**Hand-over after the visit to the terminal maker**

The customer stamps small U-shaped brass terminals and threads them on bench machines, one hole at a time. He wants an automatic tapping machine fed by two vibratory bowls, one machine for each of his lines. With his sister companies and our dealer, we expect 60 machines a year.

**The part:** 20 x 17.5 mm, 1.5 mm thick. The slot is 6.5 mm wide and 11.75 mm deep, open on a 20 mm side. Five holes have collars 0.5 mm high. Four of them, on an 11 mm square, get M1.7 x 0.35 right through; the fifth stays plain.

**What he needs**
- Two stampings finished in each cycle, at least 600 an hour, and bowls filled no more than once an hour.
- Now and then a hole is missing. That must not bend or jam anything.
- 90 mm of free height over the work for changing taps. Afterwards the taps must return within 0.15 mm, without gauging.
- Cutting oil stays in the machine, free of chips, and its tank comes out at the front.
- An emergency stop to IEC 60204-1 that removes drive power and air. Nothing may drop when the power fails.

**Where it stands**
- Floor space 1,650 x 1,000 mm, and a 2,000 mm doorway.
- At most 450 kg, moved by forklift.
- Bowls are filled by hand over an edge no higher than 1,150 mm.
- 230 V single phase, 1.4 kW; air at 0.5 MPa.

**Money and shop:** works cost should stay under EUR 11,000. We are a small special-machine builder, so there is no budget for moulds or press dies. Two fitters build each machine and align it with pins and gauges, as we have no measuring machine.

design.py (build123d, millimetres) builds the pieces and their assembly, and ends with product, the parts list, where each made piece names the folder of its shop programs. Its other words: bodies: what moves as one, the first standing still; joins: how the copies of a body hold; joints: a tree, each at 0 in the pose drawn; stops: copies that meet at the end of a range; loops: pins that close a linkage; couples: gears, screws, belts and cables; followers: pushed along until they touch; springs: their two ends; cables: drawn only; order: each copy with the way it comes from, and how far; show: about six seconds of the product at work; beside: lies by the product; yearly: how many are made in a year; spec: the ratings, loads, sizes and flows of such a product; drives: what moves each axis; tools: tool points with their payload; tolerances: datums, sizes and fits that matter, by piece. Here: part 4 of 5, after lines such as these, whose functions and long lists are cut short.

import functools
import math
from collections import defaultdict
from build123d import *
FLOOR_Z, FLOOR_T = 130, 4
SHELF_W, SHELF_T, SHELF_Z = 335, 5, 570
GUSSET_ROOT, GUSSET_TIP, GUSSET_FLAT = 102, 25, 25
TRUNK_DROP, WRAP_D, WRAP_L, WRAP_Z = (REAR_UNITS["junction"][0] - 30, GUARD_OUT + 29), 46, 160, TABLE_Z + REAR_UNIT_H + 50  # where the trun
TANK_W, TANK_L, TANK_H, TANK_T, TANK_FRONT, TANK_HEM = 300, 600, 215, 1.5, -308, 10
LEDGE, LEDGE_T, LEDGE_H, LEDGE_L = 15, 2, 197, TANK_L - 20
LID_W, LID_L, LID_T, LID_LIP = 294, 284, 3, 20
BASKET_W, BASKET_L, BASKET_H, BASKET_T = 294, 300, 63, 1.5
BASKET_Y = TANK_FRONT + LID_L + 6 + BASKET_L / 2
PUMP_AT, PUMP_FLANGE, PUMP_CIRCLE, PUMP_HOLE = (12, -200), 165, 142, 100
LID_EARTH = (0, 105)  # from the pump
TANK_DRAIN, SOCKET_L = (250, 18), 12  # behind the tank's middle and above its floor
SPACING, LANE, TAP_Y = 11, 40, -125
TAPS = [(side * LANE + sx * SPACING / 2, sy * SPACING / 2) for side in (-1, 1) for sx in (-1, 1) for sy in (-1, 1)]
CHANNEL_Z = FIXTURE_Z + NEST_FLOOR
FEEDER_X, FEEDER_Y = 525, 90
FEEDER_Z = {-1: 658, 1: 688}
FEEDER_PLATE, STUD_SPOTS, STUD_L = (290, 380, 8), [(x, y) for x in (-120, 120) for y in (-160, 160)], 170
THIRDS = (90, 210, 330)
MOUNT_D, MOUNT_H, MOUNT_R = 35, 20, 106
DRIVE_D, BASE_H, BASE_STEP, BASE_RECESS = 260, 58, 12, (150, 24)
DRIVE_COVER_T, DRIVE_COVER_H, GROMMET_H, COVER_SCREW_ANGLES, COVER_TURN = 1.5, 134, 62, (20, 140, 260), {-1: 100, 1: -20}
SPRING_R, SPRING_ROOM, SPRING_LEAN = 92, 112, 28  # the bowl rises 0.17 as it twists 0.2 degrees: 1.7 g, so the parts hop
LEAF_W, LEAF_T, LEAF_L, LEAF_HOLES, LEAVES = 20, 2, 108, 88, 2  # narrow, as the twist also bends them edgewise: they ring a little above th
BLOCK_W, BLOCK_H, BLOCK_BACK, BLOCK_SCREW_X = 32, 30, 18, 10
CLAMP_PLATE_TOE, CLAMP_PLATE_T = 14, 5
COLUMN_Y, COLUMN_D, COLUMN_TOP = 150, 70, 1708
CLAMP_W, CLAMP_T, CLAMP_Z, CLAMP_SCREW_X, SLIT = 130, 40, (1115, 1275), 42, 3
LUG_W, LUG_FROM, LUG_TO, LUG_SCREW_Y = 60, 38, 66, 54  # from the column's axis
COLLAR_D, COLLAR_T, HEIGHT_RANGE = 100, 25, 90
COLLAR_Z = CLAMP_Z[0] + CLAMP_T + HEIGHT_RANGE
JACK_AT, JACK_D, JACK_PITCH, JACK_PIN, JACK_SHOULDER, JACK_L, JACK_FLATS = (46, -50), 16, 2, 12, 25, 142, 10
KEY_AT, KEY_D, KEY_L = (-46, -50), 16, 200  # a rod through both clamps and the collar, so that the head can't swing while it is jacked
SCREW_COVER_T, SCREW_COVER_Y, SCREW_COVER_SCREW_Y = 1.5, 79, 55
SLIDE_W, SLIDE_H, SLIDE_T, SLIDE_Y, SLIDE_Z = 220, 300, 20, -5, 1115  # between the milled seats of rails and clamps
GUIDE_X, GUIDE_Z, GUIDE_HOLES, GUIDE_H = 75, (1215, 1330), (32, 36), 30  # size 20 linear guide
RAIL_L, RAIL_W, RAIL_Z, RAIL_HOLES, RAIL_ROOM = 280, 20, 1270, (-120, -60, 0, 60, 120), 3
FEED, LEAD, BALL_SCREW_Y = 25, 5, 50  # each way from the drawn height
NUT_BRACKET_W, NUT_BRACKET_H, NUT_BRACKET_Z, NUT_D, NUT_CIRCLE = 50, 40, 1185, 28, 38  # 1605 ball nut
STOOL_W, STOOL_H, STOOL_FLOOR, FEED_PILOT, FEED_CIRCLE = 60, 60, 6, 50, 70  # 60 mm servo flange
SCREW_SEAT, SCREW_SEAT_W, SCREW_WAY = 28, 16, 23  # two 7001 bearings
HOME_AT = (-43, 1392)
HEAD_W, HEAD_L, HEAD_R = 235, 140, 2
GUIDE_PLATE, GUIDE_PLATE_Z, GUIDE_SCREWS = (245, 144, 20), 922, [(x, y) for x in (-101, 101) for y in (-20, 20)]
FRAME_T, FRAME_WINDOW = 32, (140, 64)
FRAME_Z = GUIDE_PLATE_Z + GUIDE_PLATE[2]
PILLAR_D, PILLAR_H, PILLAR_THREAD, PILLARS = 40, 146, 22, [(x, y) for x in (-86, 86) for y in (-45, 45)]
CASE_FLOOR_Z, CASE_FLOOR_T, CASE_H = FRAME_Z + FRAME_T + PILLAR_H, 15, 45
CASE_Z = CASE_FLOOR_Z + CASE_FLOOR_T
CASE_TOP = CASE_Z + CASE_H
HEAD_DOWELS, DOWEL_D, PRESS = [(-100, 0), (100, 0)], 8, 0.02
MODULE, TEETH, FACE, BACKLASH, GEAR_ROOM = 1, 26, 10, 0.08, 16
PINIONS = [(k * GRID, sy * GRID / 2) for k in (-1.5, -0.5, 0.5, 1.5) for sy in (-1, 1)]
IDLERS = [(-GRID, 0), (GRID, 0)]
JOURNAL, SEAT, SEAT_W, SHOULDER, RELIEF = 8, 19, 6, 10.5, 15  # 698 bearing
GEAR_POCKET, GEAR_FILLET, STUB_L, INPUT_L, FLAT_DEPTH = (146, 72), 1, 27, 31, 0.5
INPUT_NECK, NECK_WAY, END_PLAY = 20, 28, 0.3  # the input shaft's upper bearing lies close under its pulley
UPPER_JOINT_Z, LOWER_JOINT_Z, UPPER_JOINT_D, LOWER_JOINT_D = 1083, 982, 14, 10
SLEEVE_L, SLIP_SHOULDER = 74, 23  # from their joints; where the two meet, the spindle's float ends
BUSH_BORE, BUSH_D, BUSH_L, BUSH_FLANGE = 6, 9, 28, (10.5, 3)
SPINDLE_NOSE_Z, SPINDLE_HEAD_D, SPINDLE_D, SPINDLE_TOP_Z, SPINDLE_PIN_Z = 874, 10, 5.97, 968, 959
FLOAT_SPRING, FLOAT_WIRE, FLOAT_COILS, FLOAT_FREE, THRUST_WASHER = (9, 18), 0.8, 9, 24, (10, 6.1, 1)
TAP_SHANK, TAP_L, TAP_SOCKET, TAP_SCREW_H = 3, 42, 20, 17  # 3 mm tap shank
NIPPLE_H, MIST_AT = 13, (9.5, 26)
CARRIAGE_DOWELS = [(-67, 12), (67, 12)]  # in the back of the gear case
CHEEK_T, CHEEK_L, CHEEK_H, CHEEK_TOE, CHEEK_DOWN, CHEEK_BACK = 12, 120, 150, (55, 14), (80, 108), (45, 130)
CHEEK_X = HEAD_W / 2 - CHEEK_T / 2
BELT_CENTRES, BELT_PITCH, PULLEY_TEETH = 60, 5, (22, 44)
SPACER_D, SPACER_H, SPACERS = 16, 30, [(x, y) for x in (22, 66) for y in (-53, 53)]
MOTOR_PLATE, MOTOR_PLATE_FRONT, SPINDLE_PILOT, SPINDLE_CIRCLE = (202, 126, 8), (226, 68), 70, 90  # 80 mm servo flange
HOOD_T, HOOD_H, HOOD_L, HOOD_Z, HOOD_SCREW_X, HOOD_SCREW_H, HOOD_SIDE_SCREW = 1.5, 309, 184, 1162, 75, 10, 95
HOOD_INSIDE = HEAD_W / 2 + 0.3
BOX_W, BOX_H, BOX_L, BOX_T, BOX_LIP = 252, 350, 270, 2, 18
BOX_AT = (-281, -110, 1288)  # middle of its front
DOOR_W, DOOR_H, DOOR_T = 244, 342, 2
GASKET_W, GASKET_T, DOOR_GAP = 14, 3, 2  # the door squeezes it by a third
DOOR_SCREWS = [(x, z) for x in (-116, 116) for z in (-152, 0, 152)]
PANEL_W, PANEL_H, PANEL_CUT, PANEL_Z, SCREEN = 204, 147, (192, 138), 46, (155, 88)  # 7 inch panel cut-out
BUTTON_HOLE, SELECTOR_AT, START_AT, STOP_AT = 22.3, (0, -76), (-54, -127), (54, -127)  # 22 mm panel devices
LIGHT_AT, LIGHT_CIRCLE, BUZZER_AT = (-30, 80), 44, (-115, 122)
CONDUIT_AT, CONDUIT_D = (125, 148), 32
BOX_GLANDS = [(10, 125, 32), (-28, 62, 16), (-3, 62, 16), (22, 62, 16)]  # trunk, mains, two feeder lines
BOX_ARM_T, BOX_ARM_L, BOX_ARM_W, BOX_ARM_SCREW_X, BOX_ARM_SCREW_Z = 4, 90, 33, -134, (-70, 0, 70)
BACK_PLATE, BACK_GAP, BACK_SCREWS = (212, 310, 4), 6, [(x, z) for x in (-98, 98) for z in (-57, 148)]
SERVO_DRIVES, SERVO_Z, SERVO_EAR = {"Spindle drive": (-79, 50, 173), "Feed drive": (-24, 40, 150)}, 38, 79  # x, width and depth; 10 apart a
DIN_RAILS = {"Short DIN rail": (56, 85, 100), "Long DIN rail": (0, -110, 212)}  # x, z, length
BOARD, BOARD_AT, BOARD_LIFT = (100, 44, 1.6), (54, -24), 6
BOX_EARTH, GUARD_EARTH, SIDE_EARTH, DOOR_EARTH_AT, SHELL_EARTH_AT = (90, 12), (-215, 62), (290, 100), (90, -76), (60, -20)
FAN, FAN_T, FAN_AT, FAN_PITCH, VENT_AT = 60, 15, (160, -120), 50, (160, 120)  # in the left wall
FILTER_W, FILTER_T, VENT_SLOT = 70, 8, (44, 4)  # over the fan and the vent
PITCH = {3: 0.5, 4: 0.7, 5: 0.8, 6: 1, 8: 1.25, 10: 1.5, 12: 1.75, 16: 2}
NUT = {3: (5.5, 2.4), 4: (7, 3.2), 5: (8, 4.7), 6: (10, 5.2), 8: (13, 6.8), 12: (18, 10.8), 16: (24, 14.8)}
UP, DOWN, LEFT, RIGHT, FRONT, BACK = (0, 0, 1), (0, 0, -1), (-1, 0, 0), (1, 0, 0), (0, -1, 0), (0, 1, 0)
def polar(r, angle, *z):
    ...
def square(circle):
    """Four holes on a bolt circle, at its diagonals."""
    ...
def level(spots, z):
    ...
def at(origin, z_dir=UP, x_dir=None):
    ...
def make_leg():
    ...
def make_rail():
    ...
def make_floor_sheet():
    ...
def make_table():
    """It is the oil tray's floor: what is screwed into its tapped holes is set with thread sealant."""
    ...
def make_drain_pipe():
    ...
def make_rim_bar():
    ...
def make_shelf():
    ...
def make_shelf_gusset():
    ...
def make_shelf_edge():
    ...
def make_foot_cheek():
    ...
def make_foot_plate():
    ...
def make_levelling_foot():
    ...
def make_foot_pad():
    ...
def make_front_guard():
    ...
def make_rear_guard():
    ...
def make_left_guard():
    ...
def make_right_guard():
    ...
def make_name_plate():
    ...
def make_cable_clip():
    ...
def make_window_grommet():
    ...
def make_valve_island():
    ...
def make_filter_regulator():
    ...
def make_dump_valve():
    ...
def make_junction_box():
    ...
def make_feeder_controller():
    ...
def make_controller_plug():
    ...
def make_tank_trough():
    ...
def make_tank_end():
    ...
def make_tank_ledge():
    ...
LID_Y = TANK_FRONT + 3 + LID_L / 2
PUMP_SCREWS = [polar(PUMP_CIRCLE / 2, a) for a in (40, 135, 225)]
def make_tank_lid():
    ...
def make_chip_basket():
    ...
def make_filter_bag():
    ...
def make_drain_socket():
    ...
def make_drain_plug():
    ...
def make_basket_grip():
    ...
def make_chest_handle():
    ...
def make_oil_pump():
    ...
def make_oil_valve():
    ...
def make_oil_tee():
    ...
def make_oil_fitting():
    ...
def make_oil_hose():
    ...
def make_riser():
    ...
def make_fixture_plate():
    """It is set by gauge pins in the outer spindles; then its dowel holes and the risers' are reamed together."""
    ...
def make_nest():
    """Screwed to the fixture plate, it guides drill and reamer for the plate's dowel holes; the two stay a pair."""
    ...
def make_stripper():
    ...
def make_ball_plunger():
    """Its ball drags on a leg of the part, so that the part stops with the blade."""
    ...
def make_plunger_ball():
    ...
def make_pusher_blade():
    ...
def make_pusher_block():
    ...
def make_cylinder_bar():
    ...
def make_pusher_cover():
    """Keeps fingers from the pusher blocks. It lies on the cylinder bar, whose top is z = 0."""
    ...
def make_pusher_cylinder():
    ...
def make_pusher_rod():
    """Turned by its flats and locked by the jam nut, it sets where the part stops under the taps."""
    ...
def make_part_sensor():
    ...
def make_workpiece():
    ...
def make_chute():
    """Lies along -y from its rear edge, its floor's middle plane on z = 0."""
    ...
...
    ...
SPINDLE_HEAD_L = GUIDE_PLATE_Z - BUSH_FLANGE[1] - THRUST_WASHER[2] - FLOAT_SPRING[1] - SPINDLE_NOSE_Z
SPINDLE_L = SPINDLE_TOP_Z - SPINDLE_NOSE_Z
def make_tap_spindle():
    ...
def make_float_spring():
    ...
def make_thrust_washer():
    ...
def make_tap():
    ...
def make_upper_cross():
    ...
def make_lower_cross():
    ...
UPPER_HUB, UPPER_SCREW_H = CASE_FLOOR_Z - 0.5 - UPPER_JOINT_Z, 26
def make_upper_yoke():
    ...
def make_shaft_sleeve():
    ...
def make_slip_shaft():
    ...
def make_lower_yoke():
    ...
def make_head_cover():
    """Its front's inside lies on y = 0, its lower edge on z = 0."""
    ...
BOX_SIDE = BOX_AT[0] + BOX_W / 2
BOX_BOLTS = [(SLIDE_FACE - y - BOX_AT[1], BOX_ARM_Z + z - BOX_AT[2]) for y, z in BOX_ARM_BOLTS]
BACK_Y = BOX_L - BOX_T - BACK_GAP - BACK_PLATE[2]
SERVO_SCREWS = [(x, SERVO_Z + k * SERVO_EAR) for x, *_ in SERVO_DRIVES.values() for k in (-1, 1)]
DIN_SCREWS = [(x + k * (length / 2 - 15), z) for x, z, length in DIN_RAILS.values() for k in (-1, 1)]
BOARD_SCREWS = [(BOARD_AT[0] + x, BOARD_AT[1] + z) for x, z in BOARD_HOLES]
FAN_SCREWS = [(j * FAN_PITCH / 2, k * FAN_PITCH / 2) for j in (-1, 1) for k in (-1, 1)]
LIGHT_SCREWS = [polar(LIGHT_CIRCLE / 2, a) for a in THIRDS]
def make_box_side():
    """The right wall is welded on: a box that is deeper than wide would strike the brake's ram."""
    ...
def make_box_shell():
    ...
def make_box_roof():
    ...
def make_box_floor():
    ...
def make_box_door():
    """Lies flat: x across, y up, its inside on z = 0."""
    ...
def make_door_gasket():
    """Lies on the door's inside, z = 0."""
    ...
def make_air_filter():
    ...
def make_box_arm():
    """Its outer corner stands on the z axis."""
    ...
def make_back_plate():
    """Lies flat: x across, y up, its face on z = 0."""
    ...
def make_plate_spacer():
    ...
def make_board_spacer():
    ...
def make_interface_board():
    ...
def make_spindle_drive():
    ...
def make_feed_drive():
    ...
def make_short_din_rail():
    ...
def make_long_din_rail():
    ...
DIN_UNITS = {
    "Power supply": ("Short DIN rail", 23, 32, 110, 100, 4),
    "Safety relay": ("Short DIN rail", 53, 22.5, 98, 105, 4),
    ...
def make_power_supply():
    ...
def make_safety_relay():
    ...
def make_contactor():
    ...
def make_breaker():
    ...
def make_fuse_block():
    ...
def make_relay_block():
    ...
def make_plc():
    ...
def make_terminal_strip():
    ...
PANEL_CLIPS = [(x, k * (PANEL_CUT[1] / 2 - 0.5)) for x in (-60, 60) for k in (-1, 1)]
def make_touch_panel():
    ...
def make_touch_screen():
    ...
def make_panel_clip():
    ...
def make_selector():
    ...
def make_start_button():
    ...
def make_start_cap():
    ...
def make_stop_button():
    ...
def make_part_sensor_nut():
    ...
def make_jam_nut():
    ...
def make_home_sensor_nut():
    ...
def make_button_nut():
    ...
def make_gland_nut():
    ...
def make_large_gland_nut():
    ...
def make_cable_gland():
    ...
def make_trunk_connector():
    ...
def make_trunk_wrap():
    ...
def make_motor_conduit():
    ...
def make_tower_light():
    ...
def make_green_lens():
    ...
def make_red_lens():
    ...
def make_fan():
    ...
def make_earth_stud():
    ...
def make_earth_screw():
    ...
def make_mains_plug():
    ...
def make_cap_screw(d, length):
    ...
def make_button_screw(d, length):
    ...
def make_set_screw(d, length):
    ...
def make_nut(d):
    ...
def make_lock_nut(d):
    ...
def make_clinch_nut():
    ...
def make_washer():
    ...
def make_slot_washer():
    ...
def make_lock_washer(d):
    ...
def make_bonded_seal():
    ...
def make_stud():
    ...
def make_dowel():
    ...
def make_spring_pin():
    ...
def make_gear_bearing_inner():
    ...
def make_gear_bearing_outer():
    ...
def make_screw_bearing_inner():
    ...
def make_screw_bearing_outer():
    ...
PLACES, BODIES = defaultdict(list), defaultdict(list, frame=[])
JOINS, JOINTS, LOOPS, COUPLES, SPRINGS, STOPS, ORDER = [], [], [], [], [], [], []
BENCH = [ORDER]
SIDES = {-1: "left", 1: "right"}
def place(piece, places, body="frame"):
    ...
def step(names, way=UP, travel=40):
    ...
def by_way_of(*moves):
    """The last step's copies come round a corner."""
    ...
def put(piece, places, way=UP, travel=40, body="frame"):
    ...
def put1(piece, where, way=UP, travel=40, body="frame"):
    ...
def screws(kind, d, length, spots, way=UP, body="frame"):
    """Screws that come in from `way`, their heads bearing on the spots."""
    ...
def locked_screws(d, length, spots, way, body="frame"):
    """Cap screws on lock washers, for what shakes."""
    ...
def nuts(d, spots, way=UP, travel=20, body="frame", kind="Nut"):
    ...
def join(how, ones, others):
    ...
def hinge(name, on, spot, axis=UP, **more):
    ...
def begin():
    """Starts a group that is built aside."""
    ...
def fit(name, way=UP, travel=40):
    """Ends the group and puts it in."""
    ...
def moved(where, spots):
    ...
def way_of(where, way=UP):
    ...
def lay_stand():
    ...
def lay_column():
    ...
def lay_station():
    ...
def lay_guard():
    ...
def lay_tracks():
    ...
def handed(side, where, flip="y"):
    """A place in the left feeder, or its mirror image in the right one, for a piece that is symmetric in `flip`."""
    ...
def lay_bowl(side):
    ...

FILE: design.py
def lay_feeder(side):
    name, body = SIDES[side], f"{SIDES[side]} bowl"
    here, deck, middle = handed(side, Location(), "x"), MOUNT_H + BASE_H, MOUNT_H + BASE_H + SPRING_ROOM / 2
    studs = [(side * FEEDER_X + x, FEEDER_Y + y) for x, y in STUD_SPOTS]
    put("Stud", [Pos(*spot, SHELF_Z - SHELF_T - 14 + STUD_L) for spot in studs], UP, 22)
    nuts(12, level(studs, SHELF_Z), UP, STUD_L)
    nuts(12, level(studs, SHELF_Z - SHELF_T), DOWN, 30)
    by_way_of((0, 0, -GUSSET_ROOT), (side * SHELF_W, 0, 0))
    nuts(12, level(studs, FEEDER_Z[side] - FEEDER_PLATE[2] - NUT[12][1]), UP, 90)
    lower = [Rot(0, 0, a) * Pos(SPRING_R, 0, middle) for a in THIRDS]
    upper = [spot * Rot(180, 0, 0) for spot in lower]

    def blocks(spots, way, body):
        feet = [handed(side, spot * Pos(0, 0, -SPRING_ROOM / 2), "x") for spot in spots]
        put("Spring block", feet, way, body=body)
        locked_screws(6, 40, [p for foot in feet for p in moved(foot, [(k * BLOCK_SCREW_X, 0, BLOCK_H) for k in (-1, 1)])], way, body)

    def clamps(spots, body):
        for spot in spots:
            seat = handed(side, spot * at(LEAF_NORMAL * PACK_T / 2 - LEAF_WAY * LEAF_HOLES / 2, LEAF_NORMAL, RIGHT), "x")
            put1("Leaf clamp", seat, way_of(seat), 10, body)
            locked_screws(8, 20, moved(seat, [(0, 0, CLAMP_PLATE_T)]), way_of(seat), body)

    begin()
    put1("Feeder base", here * Pos(0, 0, MOUNT_H))
    put("Rubber mount", [here * Pos(*polar(MOUNT_R, a)) for a in THIRDS], DOWN, 15)
    put1("Feeder plate", here, DOWN, 20)
    nuts(8, moved(here, [polar(MOUNT_R, a, -FEEDER_PLATE[2]) for a in THIRDS]), DOWN, 14, kind="Lock nut")
    put1("Feeder coil", here * Pos(0, 0, deck))
    locked_screws(6, 20, moved(here, level(COIL_SCREWS, deck + 8)), UP)
    blocks(lower, UP, "frame")
    for spot in lower:
        for k in range(LEAVES):
            leaf = handed(side, spot * at(LEAF_NORMAL * (k * LEAF_T - PACK_T / 2), LEAF_NORMAL, RIGHT), "x")
            low, high = moved(leaf, [(0, way * LEAF_HOLES / 2, LEAF_T / 2) for way in (1, -1)])
            SPRINGS.append({"copy": put1("Leaf spring", leaf, way_of(leaf), 10), "from": ["frame", list(low)], "to": [body, list(high)]})
    clamps(lower, "frame")
    begin()
    under = deck + SPRING_ROOM
    put1("Top plate", here * Pos(0, 0, under), body=body)
    put1("Armature", here * Pos(0, 0, under) * Rot(180, 0, 0), DOWN, body=body)
    locked_screws(6, 20, moved(here, level(COIL_SCREWS, under - 8)), DOWN, body)
    blocks(upper, DOWN, body)
    fit(f"{name} top plate", UP, 40)
    clamps(upper, body)
    cover = here * Pos(0, 0, deck - BASE_STEP) * Rot(0, 0, COVER_TURN[side])
    shell = put1("Drive cover", cover, UP, 145)
    for a in COVER_SCREW_ANGLES:
        screws("Button", 4, 8, moved(cover, [polar(DRIVE_D / 2, a, BASE_STEP / 2)]), way_of(cover, polar(1, a, 0)))
    join("snap", shell, put1("Grommet", cover * at((-COVER_IN, 0, GROMMET_H), LEFT), way_of(cover, LEFT), 10))
    lay_bowl(side)
    fit(f"{name} feeder", UP, 80)
    nuts(12, level(studs, FEEDER_Z[side]), UP, 70)
    # The leaves carry the bowl and lift it 0.17 as it twists, and the base swings against it on its mounts; there is no pivot
    hinge(body, "frame", (side * FEEDER_X, FEEDER_Y, FEEDER_Z[side] + middle), range=[-0.2, 0.2])
    return cover


def bearing(kind, where, shaft, turning, standing, way, travel):
    """It is pressed onto its shaft by the inner ring; the outer ring slides into its seat."""
    inner = place(f"{kind} bearing inner", [where], turning)
    step(inner + place(f"{kind} bearing outer", [where], standing), way, travel)
    join("press", inner, shaft)


def lay_slide():
    column, screw, wall = Pos(0, COLUMN_Y), Pos(0, BALL_SCREW_Y), at((0, SLIDE_Y, SLIDE_Z), FRONT, RIGHT)
    on_face = lambda spots, y=SLIDE_Y: [(x, y, z) for x, z in spots]
    put1("Slide base", wall, body="height")
    put("Guide rail", [at((k * GUIDE_X, SLIDE_Y, RAIL_Z), FRONT, RIGHT) for k in (-1, 1)], FRONT, body="height")
    screws("Cap", 5, 18, on_face(RAIL_SCREWS, SLIDE_Y - 9), FRONT, "height")
    for z in GUIDE_Z:
        put("Guide block", [at((k * GUIDE_X, SLIDE_Y, z), FRONT, RIGHT) for k in (-1, 1)], UP, RAIL_L, "feed")
    put1("Home sensor", at((HOME_AT[0], SLIDE_Y, HOME_AT[1]), FRONT), BACK, 50, "height")
    for y, way in ((SLIDE_BACK, BACK), (SLIDE_FACE, FRONT)):
        put1("Home sensor nut", at((HOME_AT[0], y, HOME_AT[1]), way), way, 30, "height")
    begin()
    upper = put1("Upper clamp", column * Pos(0, 0, CLAMP_Z[1]), body="height")
    join("press", upper, put1("Key rod", column * Pos(*KEY_AT, CLAMP_TOP - KEY_L), DOWN, CLAMP_T + 2, "height"))
    begin()
    put1("Nut bracket", screw * Pos(0, 0, NUT_BRACKET_Z), body="feed")
    step(place("Ball nut", [screw * Pos(0, 0, NUT_Z)], "feed") + place("Ball screw", [screw * Pos(0, 0, SEAT_Z)], "feed screw"), UP, 70)
    screws("Cap", 5, 20, moved(screw, level(NUT_SCREWS, NUT_Z + 10)), UP, "feed")
    fit("ball screw", DOWN, 70)
    for z in (0, 8):
        bearing("Screw", screw * Pos(0, 0, SEAT_Z + z), "Ball screw-1", "feed screw", "height", UP, 48)
    put1("Bearing locknut", screw * Pos(0, 0, SEAT_Z + SCREW_SEAT_W), UP, 30, "feed screw")
    put1("Motor stool", screw * Pos(0, 0, CLAMP_TOP), UP, 50, "height")
    coupling = put1("Coupling", screw * Pos(0, 0, CLAMP_TOP + 12), UP, 50, "feed screw")
    flange = screw * Pos(0, 0, CLAMP_TOP + STOOL_H) * Rot(0, 0, 90)
    step(place("Feed motor", [flange], "height") + place("Feed rotor", [flange], "feed screw"), UP, 35)
    join("clamp", coupling, ["Ball screw-1", "Feed rotor-1"])
    screws("Cap", 5, 80, moved(flange, level(square(FEED_CIRCLE), 8)), UP, "height")
    jack = column * Pos(*JACK_AT, COLLAR_Z + COLLAR_T)
    put1("Jack screw", jack, DOWN, JACK_L + 20, "jack")
    put1("Column collar", column * Pos(0, 0, COLLAR_Z), DOWN, 160)
    join("snap", "Jack screw-1", put1("Jack clip", jack * Pos(0, 0, -COLLAR_T - 1.25) * Rot(0, 0, 180), RIGHT, 16, "jack"))
    put1("Lower clamp", column * Pos(0, 0, CLAMP_Z[0]), DOWN, CLAMP_T + 2, "height")
    fit("feed drive", BACK, 60)
    screws("Cap", 10, 40, on_face(CLAMP_SCREWS, SLIDE_FACE), FRONT, "height")
    for k in (-1, 1):
        cover = Pos(0, 0, (CLAMP_Z[0] + CLAMP_TOP) / 2) * Rot(0, 90 - 90 * k, 0)
        put1("Screw cover", cover, (k, 0, 0), 70, "height")
        screws("Button", 4, 8, moved(cover, [(CLAMP_W / 2 + SCREW_COVER_T, SCREW_COVER_SCREW_Y, j * CLAMP_PITCH / 2) for j in (-1, 1)]), (k, 0, 0), "height")
    hinge("jack", "frame", jack.position)
    JOINTS.append({"name": "height", "type": "slide", "on": "frame", "moves": "height", "at": [0, COLUMN_Y, CLAMP_Z[1]], "axis": UP, "range": [0, HEIGHT_RANGE], "holds_by": ["Upper clamp-1", "Column-1"]})  # both clamps hold it, and the jack screw bears it while they are loose
    JOINTS.append({"name": "feed", "type": "slide", "on": "height", "moves": "feed", "at": [GUIDE_X, SLIDE_Y, RAIL_Z], "axis": UP, "range": [-FEED, FEED]})
    hinge("feed screw", "height", (0, BALL_SCREW_Y, SEAT_Z + 8))
    COUPLES.append({"follows": "jack", "drive": "height", "ratio": -360 / JACK_PITCH, "between": ["Jack screw-1", "Upper clamp-1"]})
    COUPLES.append({"follows": "feed screw", "drive": "feed", "ratio": -360 / LEAD, "between": ["Ball screw-1", "Ball nut-1"], "unit": True})


def lay_gear_case():
    head = Pos(0, TAP_Y)
    floor = put1("Case floor", head * Pos(0, 0, CASE_FLOOR_Z), body="feed")
    join("press", floor, put("Dowel", [head * Pos(x, y, CASE_Z - 12) for x, y in HEAD_DOWELS], UP, 15, "feed"))
    pieces = ["Pinion"] * len(PINIONS) + ["Idler"] * len(IDLERS) + ["Input shaft"]
    bodies = [f"pinion {k + 1}" for k in range(len(PINIONS))] + ["idler 1", "idler 2", "spindle"]
    spots = [head * Pos(x, y, CASE_Z) * Rot(0, 0, 180 * (y > 0)) for x, y in GEARS]
    shafts = []
    for piece, spot, body in zip(pieces, spots, bodies):
        begin()
        shafts.append(put1(piece, spot, body=body))
        for z, way in ((-SEAT_W, DOWN), (GEAR_ROOM + INPUT_NECK * (body == "spindle"), UP)):
            bearing("Gear", spot * Pos(0, 0, z), shafts[-1], body, "feed", way, 40)
        fit(f"{body} with its bearings", UP, 50)
    case = put1("Gear case", head * Pos(0, 0, CASE_Z), UP, 80, "feed")
    join("press", case, put("Dowel", [head * at((x, HEAD_BACK - 12, CASE_Z + z), BACK) for x, z in CARRIAGE_DOWELS], BACK, 15, "feed"))
    put1("Grease nipple", at((0, TAP_Y - HEAD_BACK, CASE_Z + NIPPLE_H), FRONT), FRONT, 10, "feed")
    for body, spot in zip(bodies, spots):
        hinge(body, "feed", spot.position)
    for follows, drive in ((2, 10), (3, 10), (4, 10), (5, 10), (8, 2), (9, 4), (0, 8), (1, 8), (6, 9), (7, 9)):
        COUPLES.append({"follows": bodies[follows], "drive": bodies[drive], "ratio": -1, "between": [shafts[follows], shafts[drive]]})


def lay_jointed_shafts():
    for k, (pinion, tap) in enumerate(zip(PINIONS, TAPS), 1):
        top, low, spindle = Vector(pinion[0], TAP_Y + pinion[1], UPPER_JOINT_Z), Vector(tap[0], TAP_Y + tap[1], LOWER_JOINT_Z), f"tap spindle {k}"
        out, shaft = Vector(0, math.copysign(1, tap[1]), 0), (top - low).normalized()
        across = shaft.cross(out).normalized()
        step(
            place("Upper yoke", [at(top, UP, out)], f"pinion {k}")
            + place("Upper cross", [at(top, out.cross(across), out)], f"upper cross {k}")
            + place("Shaft sleeve", [at(top, -shaft, across)], f"jointed shaft {k}")
            + place("Slip shaft", [at(low, shaft, across)], f"slip shaft {k}")
            + place("Lower cross", [at(low, out.cross(across), out)], f"lower cross {k}")
            + place("Lower yoke", [at(low, DOWN, out)], spindle), DOWN, 180)
        screws("Set", 4, 6, [top + out * (JOURNAL / 2 - FLAT_DEPTH + 6) + Vector(0, 0, UPPER_SCREW_H)], out, f"pinion {k}")
        hinge(f"upper cross {k}", f"pinion {k}", top, out)
        hinge(f"jointed shaft {k}", f"upper cross {k}", top, across)
        shut = SLEEVE_L + SLIP_SHOULDER
        lift = round(top.Z - low.Z - math.sqrt(shut**2 - math.dist(pinion, tap) ** 2), 2)
        JOINTS.append({"name": f"slip shaft {k}", "type": "slide", "on": f"jointed shaft {k}", "moves": f"slip shaft {k}", "at": list(low), "axis": list(shaft), "range": [0, round((top - low).length - shut, 2)]})
        hinge(f"lower cross {k}", f"slip shaft {k}", low, across)
        JOINTS.append({"name": spindle, "type": "turn-slide", "on": "feed", "moves": spindle, "at": [low.X, low.Y, GUIDE_PLATE_Z + BUSH_L / 2], "axis": UP, "range": {"slide": [0, lift]}})
        STOPS.append({"joint": f"{spindle}.slide", "at": 0, "between": [f"Lower yoke-{k}", f"Spindle bush-{k}"]})
        STOPS.append({"joint": f"{spindle}.slide", "at": lift, "between": [f"Slip shaft-{k}", f"Shaft sleeve-{k}"]})
        LOOPS.extend({"between": [f"lower cross {k}", spindle], "at": list(low + out * 4 * end), "axis": list(out)} for end in (-1, 1))


def lay_spindles():
    for k, (x, y) in enumerate(TAPS, 1):
        out, spindle = Vector(0, math.copysign(1, y), 0), f"tap spindle {k}"
        nose = at((x, TAP_Y + y, SPINDLE_NOSE_Z), UP, (-out.Y, 0, 0))
        begin()
        holder = put1("Tap spindle", nose, body=spindle)
        seat, washer = nose * Pos(0, 0, SPINDLE_HEAD_L), nose * Pos(0, 0, SPINDLE_HEAD_L + FLOAT_SPRING[1])
        SPRINGS.append({"copy": put1("Float spring", seat, UP, 70, spindle), "from": [spindle, list(seat.position)], "to": ["feed", list(washer.position)]})
        put1("Thrust washer", washer, UP, 52, "feed")
        put1("Tap", nose * Pos(0, 0, TAP_SOCKET - TAP_L), DOWN, 22, spindle)
        screws("Set", 3, 3, [nose.position + out * 4.25 + Vector(0, 0, TAP_SCREW_H)], out, spindle)
        fit(spindle, DOWN, SPINDLE_L + 2)
        join("press", holder, put1("Spring pin", at(Vector(x, TAP_Y + y, SPINDLE_PIN_Z) - out * 5, out), out, 12, spindle))
        by_way_of((0, 0, FRAME_T), out * HEAD_BACK)


def lay_head():
    head, front = Pos(0, TAP_Y), TAP_Y + HEAD_BACK
    on_head = lambda spots, z: moved(head, level(spots, z))
    begin()
    lay_gear_case()
    put("Pillar", [head * Pos(x, y, FRAME_Z + FRAME_T) for x, y in PILLARS], DOWN, body="feed")
    screws("Cap", 8, 80, on_head(PILLARS, CASE_TOP), UP, "feed")
    frame = put1("Spindle frame", head * Pos(0, 0, FRAME_Z), DOWN, body="feed")
    screws("Cap", 8, 40, on_head(PILLARS, FRAME_Z + FRAME_COUNTERBORE[1]), DOWN, "feed")
    join("press", frame, put("Dowel", [head * Pos(x, y, FRAME_Z - 12) for x, y in HEAD_DOWELS], DOWN, 15, "feed"))
    put1("Mist valve", at((HEAD_W / 2, TAP_Y + MIST_AT[0], FRAME_Z + MIST_AT[1]), RIGHT, BACK), RIGHT, 10, "feed")
    lay_jointed_shafts()
    begin()
    plate = put1("Guide plate", head * Pos(0, 0, GUIDE_PLATE_Z), body="feed")
    join("press", plate, put("Spindle bush", [head * Pos(x, y, GUIDE_PLATE_Z) for x, y in TAPS], DOWN, 30, "feed"))
    fit("guide plate", DOWN, 20)
    put("Washer", [at(spot, DOWN) for spot in on_head(GUIDE_SCREWS, GUIDE_PLATE_Z)], DOWN, 10, "feed")
    screws("Cap", 10, 40, on_head(GUIDE_SCREWS, GUIDE_PLATE_Z - 2), DOWN, "feed")
    lay_spindles()
    put("Head cheek", [at((k * CHEEK_X, front, CASE_TOP), LEFT, FRONT) for k in (-1, 1)], body="feed")
    screws("Cap", 6, 25, on_head(CHEEK_SPOTS, CASE_TOP + CHEEK_TOE[1]), UP, "feed")
    put1("Carriage", at((0, CARRIAGE_BACK, CASE_Z), FRONT, RIGHT), BACK, body="feed")
    screws("Cap", 8, 35, [(x, CARRIAGE_BACK, z) for x, z in CARRIAGE_SPOTS[8]], BACK, "feed")
    screws("Cap", 6, 30, [(x, CARRIAGE_BACK, z) for x, z in CARRIAGE_SPOTS[6][:4]], BACK, "feed")
    fit("head", FRONT)
    screws("Cap", 5, 25, [(x, front, z) for x, z in CARRIAGE_SPOTS[5]], FRONT, "feed")
    screws("Cap", 6, 30, [(x, front, z) for x, z in CARRIAGE_SPOTS[6][4:]], FRONT, "feed")
    put1("Input pulley", head * Pos(0, 0, PULLEY_Z), UP, 30, "spindle")
    screws("Set", 4, 6, [(0, TAP_Y - JOURNAL / 2 + FLAT_DEPTH - 6, PULLEY_Z + PULLEY_SCREW_H)], FRONT, "spindle")
    put("Motor spacer", [head * Pos(x, y, CASE_TOP) for x, y in SPACERS], body="feed")
    begin()
    deck = CASE_TOP + SPACER_H + MOTOR_PLATE[2]
    put1("Motor plate", head * Pos(0, 0, CASE_TOP + SPACER_H), body="feed")
    flange = head * Pos(BELT_CENTRES, 0, deck)
    step(place("Spindle motor", [flange * Rot(0, 0, 90)], "feed") + place("Spindle rotor", [flange], "spindle rotor"))
    screws("Cap", 5, 16, moved(flange, level(square(SPINDLE_CIRCLE), 8)), UP, "feed")
    put1("Motor pulley", head * Pos(BELT_CENTRES, 0, PULLEY_Z), DOWN, 30, "spindle rotor")
    screws("Set", 4, 6, [(BELT_CENTRES, TAP_Y - 8.5 - 6, PULLEY_Z + PULLEY_SCREW_H)], FRONT, "spindle rotor")
    fit("spindle motor", UP, 40)
    BENCH[-1].append({"put": place("Toothed belt", [head * Pos(0, 0, PULLEY_Z + BELT_Z)], "feed"), "in_place": "wound"})  # slipped over the pulleys while the motor plate is loose
    put("Slot washer", [Pos(spot) for spot in on_head(SPACERS, deck)], UP, 10, "feed")
    screws("Cap", 6, 50, on_head(SPACERS, deck + 1.6), UP, "feed")
    hinge("spindle rotor", "feed", flange.position)
    COUPLES.append({"follows": "spindle rotor", "drive": "spindle", "between": ["Motor pulley-1", "Input pulley-1"], "belt": "Toothed belt-1"})


BOX = Pos(*BOX_AT)
BACK_FACE = BOX * at((0, BACK_Y, 0), FRONT, RIGHT)
DOOR = BOX * at((0, -DOOR_GAP, 0), FRONT, RIGHT)
SHELL_EARTH = BOX * at((BOX_W / 2 - BOX_T, *SHELL_EARTH_AT), LEFT)


def lay_control_box():
    def fix(piece, where, way=UP, travel=40):
        return put1(piece, where, way, travel, "height")

    shell, wall = fix("Box shell", BOX), fix("Box side", BOX, RIGHT)
    join("weld", shell, wall)
    for side, sheet in ((-1, shell), (1, wall)):
        join("press", sheet, put("Clinch nut", [BOX * at((x, BOX_T, z), BACK) for x, z in DOOR_SCREWS if x * side > 0], BACK, 10, "height"))
        by_way_of((0, 0, BOX_H))
    join("weld", wall, fix("Earth stud", SHELL_EARTH, LEFT, 20))
    by_way_of((0, -BOX_L, 0))
    roof_z = BOX_H / 2 - BOX_T
    ends = [fix("Box roof", BOX * Pos(0, 0, roof_z)), fix("Box floor", BOX * Pos(0, 0, -roof_z) * Rot(0, 180, 0), DOWN)]
    for sheet in (shell, wall):
        join("weld", sheet, ends)
    fix("Box arm", Pos(BOX_SIDE, SLIDE_FACE, BOX_ARM_Z), RIGHT)
    screws("Button", 6, 14, moved(BOX, [(BOX_W / 2 + BOX_ARM_T, y, z) for y, z in BOX_BOLTS]), RIGHT, "height")
    nuts(6, moved(BOX, [(BOX_W / 2 - BOX_T, y, z) for y, z in BOX_BOLTS]), LEFT, 25, "height")
    by_way_of((0, -BOX_L, 0))
    for x, y, d in BOX_GLANDS:
        kind = ("Trunk connector", "Large gland nut") if d > 16 else ("Cable gland", "Gland nut")
        fix(kind[0], BOX * at((x, y, -BOX_H / 2), DOWN, RIGHT), DOWN, 10)
        fix(kind[1], BOX * Pos(x, y, -roof_z), UP, 25)
        by_way_of((0, -BOX_L, 0))
    fix("Motor conduit", BOX * at((BOX_W / 2, *CONDUIT_AT), RIGHT), RIGHT, 12)
    fix("Large gland nut", BOX * at((BOX_W / 2 - BOX_T, *CONDUIT_AT), LEFT, BACK), LEFT, 25)
    by_way_of((0, 0, -30), (0, -BOX_L, 0))
    light = BOX * Pos(*LIGHT_AT, BOX_H / 2)
    step([name for piece in ("Tower light", "Green lens", "Red lens") for name in place(piece, [light], "height")])
    screws("Button", 4, 10, moved(light, level(LIGHT_SCREWS, 3)), UP, "height")
    nuts(4, moved(light, level(LIGHT_SCREWS, -BOX_T)), DOWN, 30, "height")
    by_way_of((0, -BOX_L, 0))
    fan = BOX * at((BOX_T - BOX_W / 2, *FAN_AT), RIGHT, BACK)
    fix("Fan", fan, RIGHT, 20)
    by_way_of((0, -BOX_L, 0))
    for spot in (FAN_AT, VENT_AT):
        grille = BOX * at((-BOX_W / 2, *spot), LEFT, BACK)
        fix("Air filter", grille, LEFT, 10)
        screws("Button", 4, 16, moved(grille, level(FAN_SCREWS, FILTER_T)), LEFT, "height")
    nuts(4, moved(grille, level(FAN_SCREWS, -BOX_T)), RIGHT, 30, "height")
    by_way_of((0, -BOX_L, 0))
    screws("Button", 5, 20, moved(BOX, [(x, BOX_L, z) for x, z in BACK_SCREWS]), BACK, "height")
    put("Plate spacer", [BACK_FACE * Pos(x, y, -BACK_PLATE[2] - BACK_GAP) for x, y in BACK_SCREWS], FRONT, BOX_L, "height")
    begin()
    fix("Back plate", BACK_FACE)
    rails = {name: fix(name, BACK_FACE * Pos(x, y), FRONT) for name, (x, y, _) in DIN_RAILS.items()}
    screws("Button", 4, 6, moved(BACK_FACE, level(DIN_SCREWS, 1)), FRONT, "height")
    for name, (rail, x, *_) in DIN_UNITS.items():  # each slides on along its rail from the right and is held by its sprung clip
        join("clamp", fix(name, BACK_FACE * Pos(x, DIN_RAILS[rail][1]), RIGHT, BACK_PLATE[0]), rails[rail])
    for name, (x, *_) in SERVO_DRIVES.items():
        fix(name, BACK_FACE * Pos(x, SERVO_Z), FRONT)
    screws("Button", 4, 8, moved(BACK_FACE, level(SERVO_SCREWS, 3)), FRONT, "height")
    put("Board spacer", [BACK_FACE * Pos(*spot) for spot in BOARD_SCREWS], FRONT, 20, "height")
    fix("Interface board", BACK_FACE * Pos(*BOARD_AT, BOARD_LIFT), FRONT)
    screws("Button", 3, 12, moved(BACK_FACE, level(BOARD_SCREWS, BOARD_LIFT + BOARD[2])), FRONT, "height")
    fix("Earth screw", BACK_FACE * Pos(*BOX_EARTH), FRONT, 10)
    fit("back plate", FRONT, BOX_L)
    nuts(5, moved(BACK_FACE, level(BACK_SCREWS, 0)), FRONT, BOX_L, "height")
    begin()
    join("weld", fix("Box door", DOOR), fix("Earth stud", DOOR * at(DOOR_EARTH_AT, DOWN), BACK, 10))
    join("glue", "Box door-1", fix("Door gasket", DOOR, BACK, 15))
    panel = DOOR * Pos(0, PANEL_Z, DOOR_T)
    step(place("Touch panel", [panel], "height") + place("Touch screen", [panel], "height"), FRONT)
    join("glue", "Touch screen-1", "Touch panel-1")
    for x, y in PANEL_CLIPS:
        join("clamp", fix("Panel clip", panel * Pos(x, y) * Rot(0, 0, 180 * (y < 0)), (0, 0, math.copysign(1, y)), 10), "Touch panel-1")
    for pieces, spot in ((["Selector"], SELECTOR_AT), (["Start button", "Start cap"], START_AT), (["Stop button"], STOP_AT)):
        step([name for piece in pieces for name in place(piece, [DOOR * Pos(*spot, DOOR_T)], "height")], FRONT, 45)
        fix("Button nut", DOOR * Pos(*spot, -5), BACK, 45)
    fit("door", FRONT, 50)
    screws("Button", 4, 10, moved(DOOR, level(DOOR_SCREWS, DOOR_T)), FRONT, "height")


def lay_top():
    begin()
    lay_slide()
    lay_head()
    fit("tapping unit", UP, COLUMN_TOP - CLAMP_Z[0] + 5)
    screws("Cap", 10, 55, [(LUG_W / 2, COLUMN_Y + LUG_SCREW_Y, z + CLAMP_T / 2) for z in CLAMP_Z], RIGHT, "height")
    screws("Cap", 10, 55, [(LUG_W / 2, COLUMN_Y + LUG_SCREW_Y, COLLAR_Z + COLLAR_T / 2)], RIGHT)
    join("clamp", "Column collar-1", "Column-1")
    put1("Lifting eye", Pos(0, COLUMN_Y, COLUMN_TOP), UP, 20)
    hood = Pos(0, TAP_Y - HEAD_BACK, HOOD_Z)
    put1("Head cover", hood, FRONT, HOOD_L + 5, "feed")
    screws("Button", 4, 8, moved(hood, [(k * HOOD_SCREW_X, -HOOD_T, HOOD_SCREW_H) for k in (-1, 1)]), FRONT, "feed")
    for k in (-1, 1):
        screws("Button", 4, 8, moved(hood, [(k * (HOOD_INSIDE + HOOD_T), HOOD_SIDE_SCREW, HOOD_SCREW_H)]), (k, 0, 0), "feed")
    begin()
    lay_control_box()
    fit("control box", LEFT, 70)
    screws("Cap", 6, 20, [(BOX_ARM_SCREW_X, SLIDE_FACE - BOX_ARM_T, BOX_ARM_Z + z) for z in BOX_ARM_SCREW_Z], FRONT, "height")


PUMP = Pos(*PUMP_AT, FLOOR_Z + LEDGE_H + LID_T)


def lay_tank():
    middle, ledge = TANK_FRONT + TANK_L / 2, FLOOR_Z + LEDGE_H
    begin()
    trough = put1("Tank trough", Pos(0, middle, FLOOR_Z))
    for k in (-1, 1):
        join("weld", trough, put1("Tank ledge", at((k * (TANK_W / 2 - TANK_T), middle, ledge), (0, -k, 0), (-k, 0, 0)), (-k, 0, 0), 20))
    ends = [put1("Tank end", Pos(0, middle, FLOOR_Z) * Rot(0, 0, 90 + 90 * k) * Pos(0, TANK_L / 2 - TANK_T), (0, -k, 0)) for k in (1, -1)]
    join("weld", trough, ends)
    drain = at((TANK_W / 2, middle + TANK_DRAIN[0], FLOOR_Z + TANK_DRAIN[1]), RIGHT)
    join("weld", trough, put1("Drain socket", drain, RIGHT, 10))
    put1("Drain plug", drain * Pos(0, 0, SOCKET_L), RIGHT, 12)
    join("weld", ends[0], put1("Chest handle", at((0, TANK_FRONT, 283), FRONT, RIGHT), FRONT))
    begin()
    basket = put1("Chip basket", Pos(0, BASKET_Y, ledge))
    for k in (-1, 1):
        join("weld", basket, put1("Basket grip", at((k * BASKET_W / 2, BASKET_Y, ledge + BASKET_H - 14), UP, (k, 0, 0)), (k, 0, 0)))
    fit("basket")
    join("rests", put1("Filter bag", Pos(0, BASKET_Y, ledge + BASKET_T), UP, BASKET_H), basket)
    begin()
    lid = put1("Tank lid", Pos(0, LID_Y, ledge))
    join("weld", lid, put1("Earth stud", PUMP * Pos(*LID_EARTH)))
    put1("Oil pump", PUMP, UP, 175)
    screws("Button", 6, 20, moved(PUMP, level(PUMP_SCREWS, 8)))
    nuts(6, moved(PUMP, level(PUMP_SCREWS, -LID_T)), DOWN, 175, kind="Lock nut")
    put1("Oil valve", PUMP, RIGHT, 14)
    fit("pump", UP, 200)
    join("rests", [lid, basket], ["Tank ledge-1", "Tank ledge-2"])
    fit("tank", FRONT, 550)
    join("rests", trough, "Floor sheet-1")


lay_stand()
lay_column()
lay_station()
lay_guard()

lay_tracks()
DRIVE_COVERS = {side: lay_feeder(side) for side in SIDES}
lay_top()
lay_tank()
PLUG_AT = (-355, 520, 25)
put1("Mains plug", at(PLUG_AT, BACK), BACK)
join("clamp", put1("Trunk wrap", Pos(*TRUNK_DROP, WRAP_Z), UP, 15), "Junction box-1")
put("Workpiece", [Pos(side * LANE, TAP_Y, CHANNEL_Z) for side in SIDES], FRONT, 120)
by_way_of((0, 0, 60), (0, -200, 0))


def copies(name, piece):
    return [where * piece for where in PLACES[name]]


if __name__ == "__main__":
    assembly = Compound(children=[
        *copies("Leg", make_leg()),  # Leg
        *copies("Rail", make_rail()),  # Rail
        *copies("Floor sheet", make_floor_sheet()),  # Floor sheet
        *copies("Earth stud", make_earth_stud()),  # Earth stud
        *copies("Table", make_table()),  # Table
        *copies("Drain pipe", make_drain_pipe()),  # Drain pipe
        *copies("Rim bar", make_rim_bar()),  # Rim bar
        *copies("Shelf gusset", make_shelf_gusset()),  # Shelf gusset
        *copies("Shelf edge", make_shelf_edge()),  # Shelf edge
        *copies("Shelf", make_shelf()),  # Shelf
        *copies("Foot plate", make_foot_plate()),  # Foot plate
        *copies("Foot cheek", make_foot_cheek()),  # Foot cheek
        *copies("Levelling foot", make_levelling_foot()),  # Levelling foot
        *copies("Foot pad", make_foot_pad()),  # Foot pad
        *copies("Nut M16", make_nut(16)),  # Nut M16
        *copies("Dowel", make_dowel()),  # Dowel
        *copies("Column foot", make_column_foot()),  # Column foot
        *copies("Column", make_column()),  # Column
        *copies("Cap screw M10x30", make_cap_screw(10, 30)),  # Cap screw M10x30
        *copies("Oil tee", make_oil_tee()),  # Oil tee
        *copies("Riser", make_riser()),  # Riser
        *copies("Bonded seal", make_bonded_seal()),  # Bonded seal
        *copies("Cap screw M8x25", make_cap_screw(8, 25)),  # Cap screw M8x25
        *copies("Fixture plate", make_fixture_plate()),  # Fixture plate
        *copies("Nest", make_nest()),  # Nest
        *copies("Pusher blade", make_pusher_blade()),  # Pusher blade
        *copies("Pusher block", make_pusher_block()),  # Pusher block
        *copies("Cap screw M4x10", make_cap_screw(4, 10)),  # Cap screw M4x10
        *copies("Stripper", make_stripper()),  # Stripper
        *copies("Cap screw M5x30", make_cap_screw(5, 30)),  # Cap screw M5x30
        *copies("Ball plunger", make_ball_plunger()),  # Ball plunger
        *copies("Plunger ball", make_plunger_ball()),  # Plunger ball
        *copies("Part sensor", make_part_sensor()),  # Part sensor
        *copies("Part sensor nut", make_part_sensor_nut()),  # Part sensor nut
        *copies("Cylinder bar", make_cylinder_bar()),  # Cylinder bar
        *copies("Pusher cylinder", make_pusher_cylinder()),  # Pusher cylinder
        *copies("Pusher rod", make_pusher_rod()),  # Pusher rod
        *copies("Jam nut", make_jam_nut()),  # Jam nut
        *copies("Oil fitting", make_oil_fitting()),  # Oil fitting
        *copies("Cap screw M6x60", make_cap_screw(6, 60)),  # Cap screw M6x60
        *copies("Pusher cover", make_pusher_cover()),  # Pusher cover
        *copies("Button screw M4x8", make_button_screw(4, 8)),  # Button screw M4x8
        *copies("Cap screw M8x35", make_cap_screw(8, 35)),  # Cap screw M8x35
        *copies("Chute", make_chute()),  # Chute
        *copies("Chute leg", make_chute_leg()),  # Chute leg
        *copies("Drip bar", make_drip_bar()),  # Drip bar
        *copies("Button screw M4x10", make_button_screw(4, 10)),  # Button screw M4x10
        *copies("Left guard", make_left_guard()),  # Left guard
        *copies("Feeder controller", make_feeder_controller()),  # Feeder controller
        *copies("Controller plug", make_controller_plug()),  # Controller plug
        *copies("Button screw M5x12", make_button_screw(5, 12)),  # Button screw M5x12
        *copies("Nut M5", make_nut(5)),  # Nut M5
        *copies("Right guard", make_right_guard()),  # Right guard
        *copies("Rear guard", make_rear_guard()),  # Rear guard
        *copies("Window grommet", make_window_grommet()),  # Window grommet
        *copies("Valve island", make_valve_island()),  # Valve island
        *copies("Nut M4", make_nut(4)),  # Nut M4
        *copies("Dump valve", make_dump_valve()),  # Dump valve
        *copies("Filter regulator", make_filter_regulator()),  # Filter regulator
        *copies("Junction box", make_junction_box()),  # Junction box
        *copies("Front guard", make_front_guard()),  # Front guard
        *copies("Name plate", make_name_plate()),  # Name plate
        *copies("Button screw M3x6", make_button_screw(3, 6)),  # Button screw M3x6
        *copies("Nut M3", make_nut(3)),  # Nut M3
        *copies("Cable clip", make_cable_clip()),  # Cable clip
        *copies("Left track post", make_left_track_post()),  # Left track post
        *copies("Cap screw M6x16", make_cap_screw(6, 16)),  # Cap screw M6x16
        *copies("Left track", make_left_track()),  # Left track
        *copies("Left track cover", make_left_track_cover()),  # Left track cover
        *copies("Jet block", make_jet_block()),  # Jet block
        *copies("Cap screw M3x35", make_cap_screw(3, 35)),  # Cap screw M3x35
        *copies("Jet valve", make_jet_valve()),  # Jet valve
        *copies("Left stay", make_left_stay()),  # Left stay
        *copies("Cap screw M4x40", make_cap_screw(4, 40)),  # Cap screw M4x40
        *copies("Queue sensor", make_queue_sensor()),  # Queue sensor
        *copies("Oil hose", make_oil_hose()),  # Oil hose
        *copies("Right track post", make_right_track_post()),  # Right track post
        *copies("Right track", make_right_track()),  # Right track
        *copies("Right track cover", make_right_track_cover()),  # Right track cover
        *copies("Right stay", make_right_stay()),  # Right stay
        *copies("Stud", make_stud()),  # Stud
        *copies("Nut M12", make_nut(12)),  # Nut M12
        *copies("Feeder base", make_feeder_base()),  # Feeder base
        *copies("Rubber mount", make_rubber_mount()),  # Rubber mount
        *copies("Feeder plate", make_feeder_plate()),  # Feeder plate
        *copies("Lock nut M8", make_lock_nut(8)),  # Lock nut M8
        *copies("Feeder coil", make_feeder_coil()),  # Feeder coil
        *copies("Lock washer M6", make_lock_washer(6)),  # Lock washer M6
        *copies("Cap screw M6x20", make_cap_screw(6, 20)),  # Cap screw M6x20
        *copies("Spring block", make_spring_block()),  # Spring block
        *copies("Cap screw M6x40", make_cap_screw(6, 40)),  # Cap screw M6x40
        *copies("Leaf spring", make_leaf_spring()),  # Leaf spring
        *copies("Leaf clamp", make_leaf_clamp()),  # Leaf clamp
        *copies("Lock washer M8", make_lock_washer(8)),  # Lock washer M8
        *copies("Cap screw M8x20", make_cap_screw(8, 20)),  # Cap screw M8x20
        *copies("Top plate", make_top_plate()),  # Top plate
        *copies("Armature", make_armature()),  # Armature
        *copies("Drive cover", make_drive_cover()),  # Drive cover
        *copies("Grommet", make_grommet()),  # Grommet
        *copies("Pan dish", make_pan_dish()),  # Pan dish
        *copies("Bowl boss", make_bowl_boss()),  # Bowl boss
        *copies("Bowl cone", make_bowl_cone()),  # Bowl cone
        *copies("Left bowl wall", make_left_bowl_wall()),  # Left bowl wall
        *copies("Left spiral", make_left_spiral()),  # Left spiral
        *copies("Spiral ramp", make_spiral_ramp()),  # Spiral ramp
        *copies("Left pan wall", make_left_pan_wall()),  # Left pan wall
        *copies("Track arm", make_track_arm()),  # Track arm
        *copies("Left sorting track", make_left_sorting_track()),  # Left sorting track
        *copies("Outlet rail", make_outlet_rail()),  # Outlet rail
        *copies("Sorting ledge", make_sorting_ledge()),  # Sorting ledge
        *copies("Ledge lip", make_ledge_lip()),  # Ledge lip
        *copies("Rim shelf", make_rim_shelf()),  # Rim shelf
        *copies("Shelf guide", make_shelf_guide()),  # Shelf guide
        *copies("Rim fence", make_rim_fence()),  # Rim fence
        *copies("Height wiper", make_height_wiper()),  # Height wiper
        *copies("Exit wiper", make_exit_wiper()),  # Exit wiper
        *copies("Bowl clamp", make_bowl_clamp()),  # Bowl clamp
        *copies("Lock washer M12", make_lock_washer(12)),  # Lock washer M12
        *copies("Cap screw M12x45", make_cap_screw(12, 45)),  # Cap screw M12x45
        *copies("Right bowl wall", make_right_bowl_wall()),  # Right bowl wall
        *copies("Right spiral", make_right_spiral()),  # Right spiral
        *copies("Right pan wall", make_right_pan_wall()),  # Right pan wall
        *copies("Right sorting track", make_right_sorting_track()),  # Right sorting track
        *copies("Slide base", make_slide_base()),  # Slide base
        *copies("Guide rail", make_guide_rail()),  # Guide rail
        *copies("Cap screw M5x18", make_cap_screw(5, 18)),  # Cap screw M5x18
        *copies("Guide block", make_guide_block()),  # Guide block
        *copies("Home sensor", make_home_sensor()),  # Home sensor
        *copies("Home sensor nut", make_home_sensor_nut()),  # Home sensor nut
        *copies("Upper clamp", make_upper_clamp()),  # Upper clamp
        *copies("Key rod", make_key_rod()),  # Key rod
        *copies("Nut bracket", make_nut_bracket()),  # Nut bracket
        *copies("Ball nut", make_ball_nut()),  # Ball nut
        *copies("Ball screw", make_ball_screw()),  # Ball screw
        *copies("Cap screw M5x20", make_cap_screw(5, 20)),  # Cap screw M5x20
        *copies("Screw bearing inner", make_screw_bearing_inner()),  # Screw bearing inner
        *copies("Screw bearing outer", make_screw_bearing_outer()),  # Screw bearing outer
        *copies("Bearing locknut", make_bearing_locknut()),  # Bearing locknut
        *copies("Motor stool", make_motor_stool()),  # Motor stool
        *copies("Coupling", make_coupling()),  # Coupling
        *copies("Feed motor", make_feed_motor()),  # Feed motor
        *copies("Feed rotor", make_feed_rotor()),  # Feed rotor
        *copies("Cap screw M5x80", make_cap_screw(5, 80)),  # Cap screw M5x80
        *copies("Jack screw", make_jack_screw()),  # Jack screw
        *copies("Column collar", make_column_collar()),  # Column collar
        *copies("Jack clip", make_jack_clip()),  # Jack clip
        *copies("Lower clamp", make_lower_clamp()),  # Lower clamp
        *copies("Cap screw M10x40", make_cap_screw(10, 40)),  # Cap screw M10x40
        *copies("Screw cover", make_screw_cover()),  # Screw cover
        *copies("Case floor", make_case_floor()),  # Case floor
        *copies("Pinion", make_pinion()),  # Pinion
        *copies("Gear bearing inner", make_gear_bearing_inner()),  # Gear bearing inner
        *copies("Gear bearing outer", make_gear_bearing_outer()),  # Gear bearing outer
        *copies("Idler", make_idler()),  # Idler
        *copies("Input shaft", make_input_shaft()),  # Input shaft
        *copies("Gear case", make_gear_case()),  # Gear case
        *copies("Grease nipple", make_grease_nipple()),  # Grease nipple
        *copies("Pillar", make_pillar()),  # Pillar
        *copies("Cap screw M8x80", make_cap_screw(8, 80)),  # Cap screw M8x80
        *copies("Spindle frame", make_spindle_frame()),  # Spindle frame
        *copies("Cap screw M8x40", make_cap_screw(8, 40)),  # Cap screw M8x40
        *copies("Mist valve", make_mist_valve()),  # Mist valve
        *copies("Upper yoke", make_upper_yoke()),  # Upper yoke
        *copies("Upper cross", make_upper_cross()),  # Upper cross
        *copies("Shaft sleeve", make_shaft_sleeve()),  # Shaft sleeve
        *copies("Slip shaft", make_slip_shaft()),  # Slip shaft
        *copies("Lower cross", make_lower_cross()),  # Lower cross
        *copies("Lower yoke", make_lower_yoke()),  # Lower yoke
        *copies("Set screw M4x6", make_set_screw(4, 6)),  # Set screw M4x6
        *copies("Guide plate", make_guide_plate()),  # Guide plate
        *copies("Spindle bush", make_spindle_bush()),  # Spindle bush
        *copies("Washer", make_washer()),  # Washer
        *copies("Tap spindle", make_tap_spindle()),  # Tap spindle
        *copies("Float spring", make_float_spring()),  # Float spring
        *copies("Thrust washer", make_thrust_washer()),  # Thrust washer
        *copies("Tap", make_tap()),  # Tap
        *copies("Set screw M3x3", make_set_screw(3, 3)),  # Set screw M3x3
        *copies("Spring pin", make_spring_pin()),  # Spring pin
        *copies("Head cheek", make_head_cheek()),  # Head cheek
        *copies("Cap screw M6x25", make_cap_screw(6, 25)),  # Cap screw M6x25
        *copies("Carriage", make_carriage()),  # Carriage
        *copies("Cap screw M6x30", make_cap_screw(6, 30)),  # Cap screw M6x30
        *copies("Cap screw M5x25", make_cap_screw(5, 25)),  # Cap screw M5x25
        *copies("Input pulley", make_input_pulley()),  # Input pulley
        *copies("Motor spacer", make_motor_spacer()),  # Motor spacer
        *copies("Motor plate", make_motor_plate()),  # Motor plate
        *copies("Spindle motor", make_spindle_motor()),  # Spindle motor
        *copies("Spindle rotor", make_spindle_rotor()),  # Spindle rotor
        *copies("Cap screw M5x16", make_cap_screw(5, 16)),  # Cap screw M5x16
        *copies("Motor pulley", make_motor_pulley()),  # Motor pulley
        *copies("Toothed belt", make_toothed_belt()),  # Toothed belt
        *copies("Slot washer", make_slot_washer()),  # Slot washer
        *copies("Cap screw M6x50", make_cap_screw(6, 50)),  # Cap screw M6x50
        *copies("Cap screw M10x55", make_cap_screw(10, 55)),  # Cap screw M10x55
        *copies("Lifting eye", make_lifting_eye()),  # Lifting eye
        *copies("Head cover", make_head_cover()),  # Head cover
        *copies("Box shell", make_box_shell()),  # Box shell
        *copies("Box side", make_box_side()),  # Box side
        *copies("Clinch nut", make_clinch_nut()),  # Clinch nut
        *copies("Box roof", make_box_roof()),  # Box roof
        *copies("Box floor", make_box_floor()),  # Box floor
        *copies("Box arm", make_box_arm()),  # Box arm
        *copies("Button screw M6x14", make_button_screw(6, 14)),  # Button screw M6x14
        *copies("Nut M6", make_nut(6)),  # Nut M6
        *copies("Trunk connector", make_trunk_connector()),  # Trunk connector
        *copies("Large gland nut", make_large_gland_nut()),  # Large gland nut
        *copies("Cable gland", make_cable_gland()),  # Cable gland
        *copies("Gland nut", make_gland_nut()),  # Gland nut
        *copies("Motor conduit", make_motor_conduit()),  # Motor conduit
        *copies("Tower light", make_tower_light()),  # Tower light
        *copies("Green lens", make_green_lens()),  # Green lens
        *copies("Red lens", make_red_lens()),  # Red lens
        *copies("Fan", make_fan()),  # Fan
        *copies("Air filter", make_air_filter()),  # Air filter
        *copies("Button screw M4x16", make_button_screw(4, 16)),  # Button screw M4x16
        *copies("Button screw M5x20", make_button_screw(5, 20)),  # Button screw M5x20
        *copies("Plate spacer", make_plate_spacer()),  # Plate spacer
        *copies("Back plate", make_back_plate()),  # Back plate
        *copies("Short DIN rail", make_short_din_rail()),  # Short DIN rail
        *copies("Long DIN rail", make_long_din_rail()),  # Long DIN rail
        *copies("Button screw M4x6", make_button_screw(4, 6)),  # Button screw M4x6
        *copies("Power supply", make_power_supply()),  # Power supply
        *copies("Safety relay", make_safety_relay()),  # Safety relay
        *copies("Contactor", make_contactor()),  # Contactor
        *copies("Breaker", make_breaker()),  # Breaker
        *copies("Fuse block", make_fuse_block()),  # Fuse block
        *copies("PLC", make_plc()),  # PLC
        *copies("Relay block", make_relay_block()),  # Relay block
        *copies("Terminal strip", make_terminal_strip()),  # Terminal strip
        *copies("Spindle drive", make_spindle_drive()),  # Spindle drive
        *copies("Feed drive", make_feed_drive()),  # Feed drive
        *copies("Board spacer", make_board_spacer()),  # Board spacer
        *copies("Interface board", make_interface_board()),  # Interface board
        *copies("Button screw M3x12", make_button_screw(3, 12)),  # Button screw M3x12
        *copies("Earth screw", make_earth_screw()),  # Earth screw
        *copies("Box door", make_box_door()),  # Box door
        *copies("Door gasket", make_door_gasket()),  # Door gasket
        *copies("Touch panel", make_touch_panel()),  # Touch panel
        *copies("Touch screen", make_touch_screen()),  # Touch screen
        *copies("Panel clip", make_panel_clip()),  # Panel clip
        *copies("Selector", make_selector()),  # Selector
        *copies("Button nut", make_button_nut()),  # Button nut
        *copies("Start button", make_start_button()),  # Start button
        *copies("Start cap", make_start_cap()),  # Start cap
        *copies("Stop button", make_stop_button()),  # Stop button
        *copies("Tank trough", make_tank_trough()),  # Tank trough
        *copies("Tank ledge", make_tank_ledge()),  # Tank ledge
        *copies("Tank end", make_tank_end()),  # Tank end
        *copies("Drain socket", make_drain_socket()),  # Drain socket
        *copies("Drain plug", make_drain_plug()),  # Drain plug
        *copies("Chest handle", make_chest_handle()),  # Chest handle
        *copies("Chip basket", make_chip_basket()),  # Chip basket
        *copies("Basket grip", make_basket_grip()),  # Basket grip
        *copies("Filter bag", make_filter_bag()),  # Filter bag
        *copies("Tank lid", make_tank_lid()),  # Tank lid
        *copies("Oil pump", make_oil_pump()),  # Oil pump
        *copies("Button screw M6x20", make_button_screw(6, 20)),  # Button screw M6x20
        *copies("Lock nut M6", make_lock_nut(6)),  # Lock nut M6
        *copies("Oil valve", make_oil_valve()),  # Oil valve
        *copies("Mains plug", make_mains_plug()),  # Mains plug
        *copies("Trunk wrap", make_trunk_wrap()),  # Trunk wrap
        *copies("Workpiece", make_workpiece()),  # Workpiece
    ])

DARK, WHITE, GREEN = "#3f3f41 paint", "white paint", "#157a68 paint"
STEEL, SHEET, STAINLESS, ALUMINIUM, IRON = "mild steel S235", "steel DC01", "stainless steel 304", "aluminium 6061-T6", "cast iron"
GEAR_STEEL, TOOL_STEEL, CLAMP_STEEL = "case-hardening steel 16MnCr5", "tool steel O1", "structural steel S355"


def made(material, finish, *names, **more):
    return {name: {"folder": name.lower().replace(" ", "_"), "material": material, "finish": finish, **more} for name in names}


def both(*names):
    return [f"{side} {name}" for name in names for side in ("Left", "Right")]


def bought(what, finish, grams=None, *threads, material="steel", **more):
    piece = {"bought": what, "finish": finish, "material": material, **more}
    return {**piece, **({"grams": grams} if grams else {}), **({"threads": [t for some in threads for t in some]} if threads else {})}


def thread(male, d, spots, way, length, pitch=None):
    return [{"male": male, "d": d, "pitch": pitch or PITCH[d], "from": list(spot), "to": list(Vector(*spot) + Vector(*way) * length)} for spot in spots]


def fastener(name):
    kind, size = name.split()[0], name.split()[-1]
    standard = {"Cap": "ISO4762", "Button": "ISO7380", "Set": "ISO4026", "Nut": "ISO4032"}[kind]
    return {"bought": f"{standard} {size}", "finish": "blackened steel" if kind in ("Cap", "Set") else "zinc steel"}


ORIGIN = [(0, 0, 0)]
JOINTED_SHAFT = "telescopic drive shaft with two universal joints, bores 8 and 6"
BALL_SCREW, GUIDE = "ball screw 1605 with flanged nut", "linear guide HGH20, rail 280 with two blocks"
FEED_SERVO, SPINDLE_SERVO = "servo motor 60 flange 230 V 200 W 3000 rpm with 24 V brake and encoder", "servo motor 80 flange 230 V 750 W 3000 rpm with encoder"
CYLINDER, MAGNET = "compact air cylinder 20 x 40, double acting, with extended rod, flow controls and reed switches", "vibrator electromagnet 230 V 90 W with armature"
PANEL, LIGHT, START = "touch panel 7 inch 24 V 6 W", "tower light 50, red and green, with buzzer, 24 V 3 W", "push button 22 mm green, 2 NO"
CONTROLLER, FOOT = "vibratory feeder controller 230 V 3 A with plug", "levelling foot M16 with pad"
PLUNGER = "ball plunger M4 x 9, ball 2.5, stroke 0.8, 4 to 10 N, with locking patch"
GEAR_BEARING = "deep-groove ball bearing 698-2Z, 8 x 19 x 6"
SCREW_BEARING = "angular-contact ball bearing 7001, 12 x 28 x 8"

PIECES = {
    **made(STEEL, DARK, "Leg", "Rail", "Floor sheet", "Table", "Drain pipe", "Rim bar", "Shelf", "Shelf gusset", "Shelf edge", "Foot cheek", "Foot plate"),
    **made(STEEL, DARK, "Feeder plate", "Slide base", "Box arm", "Riser"),
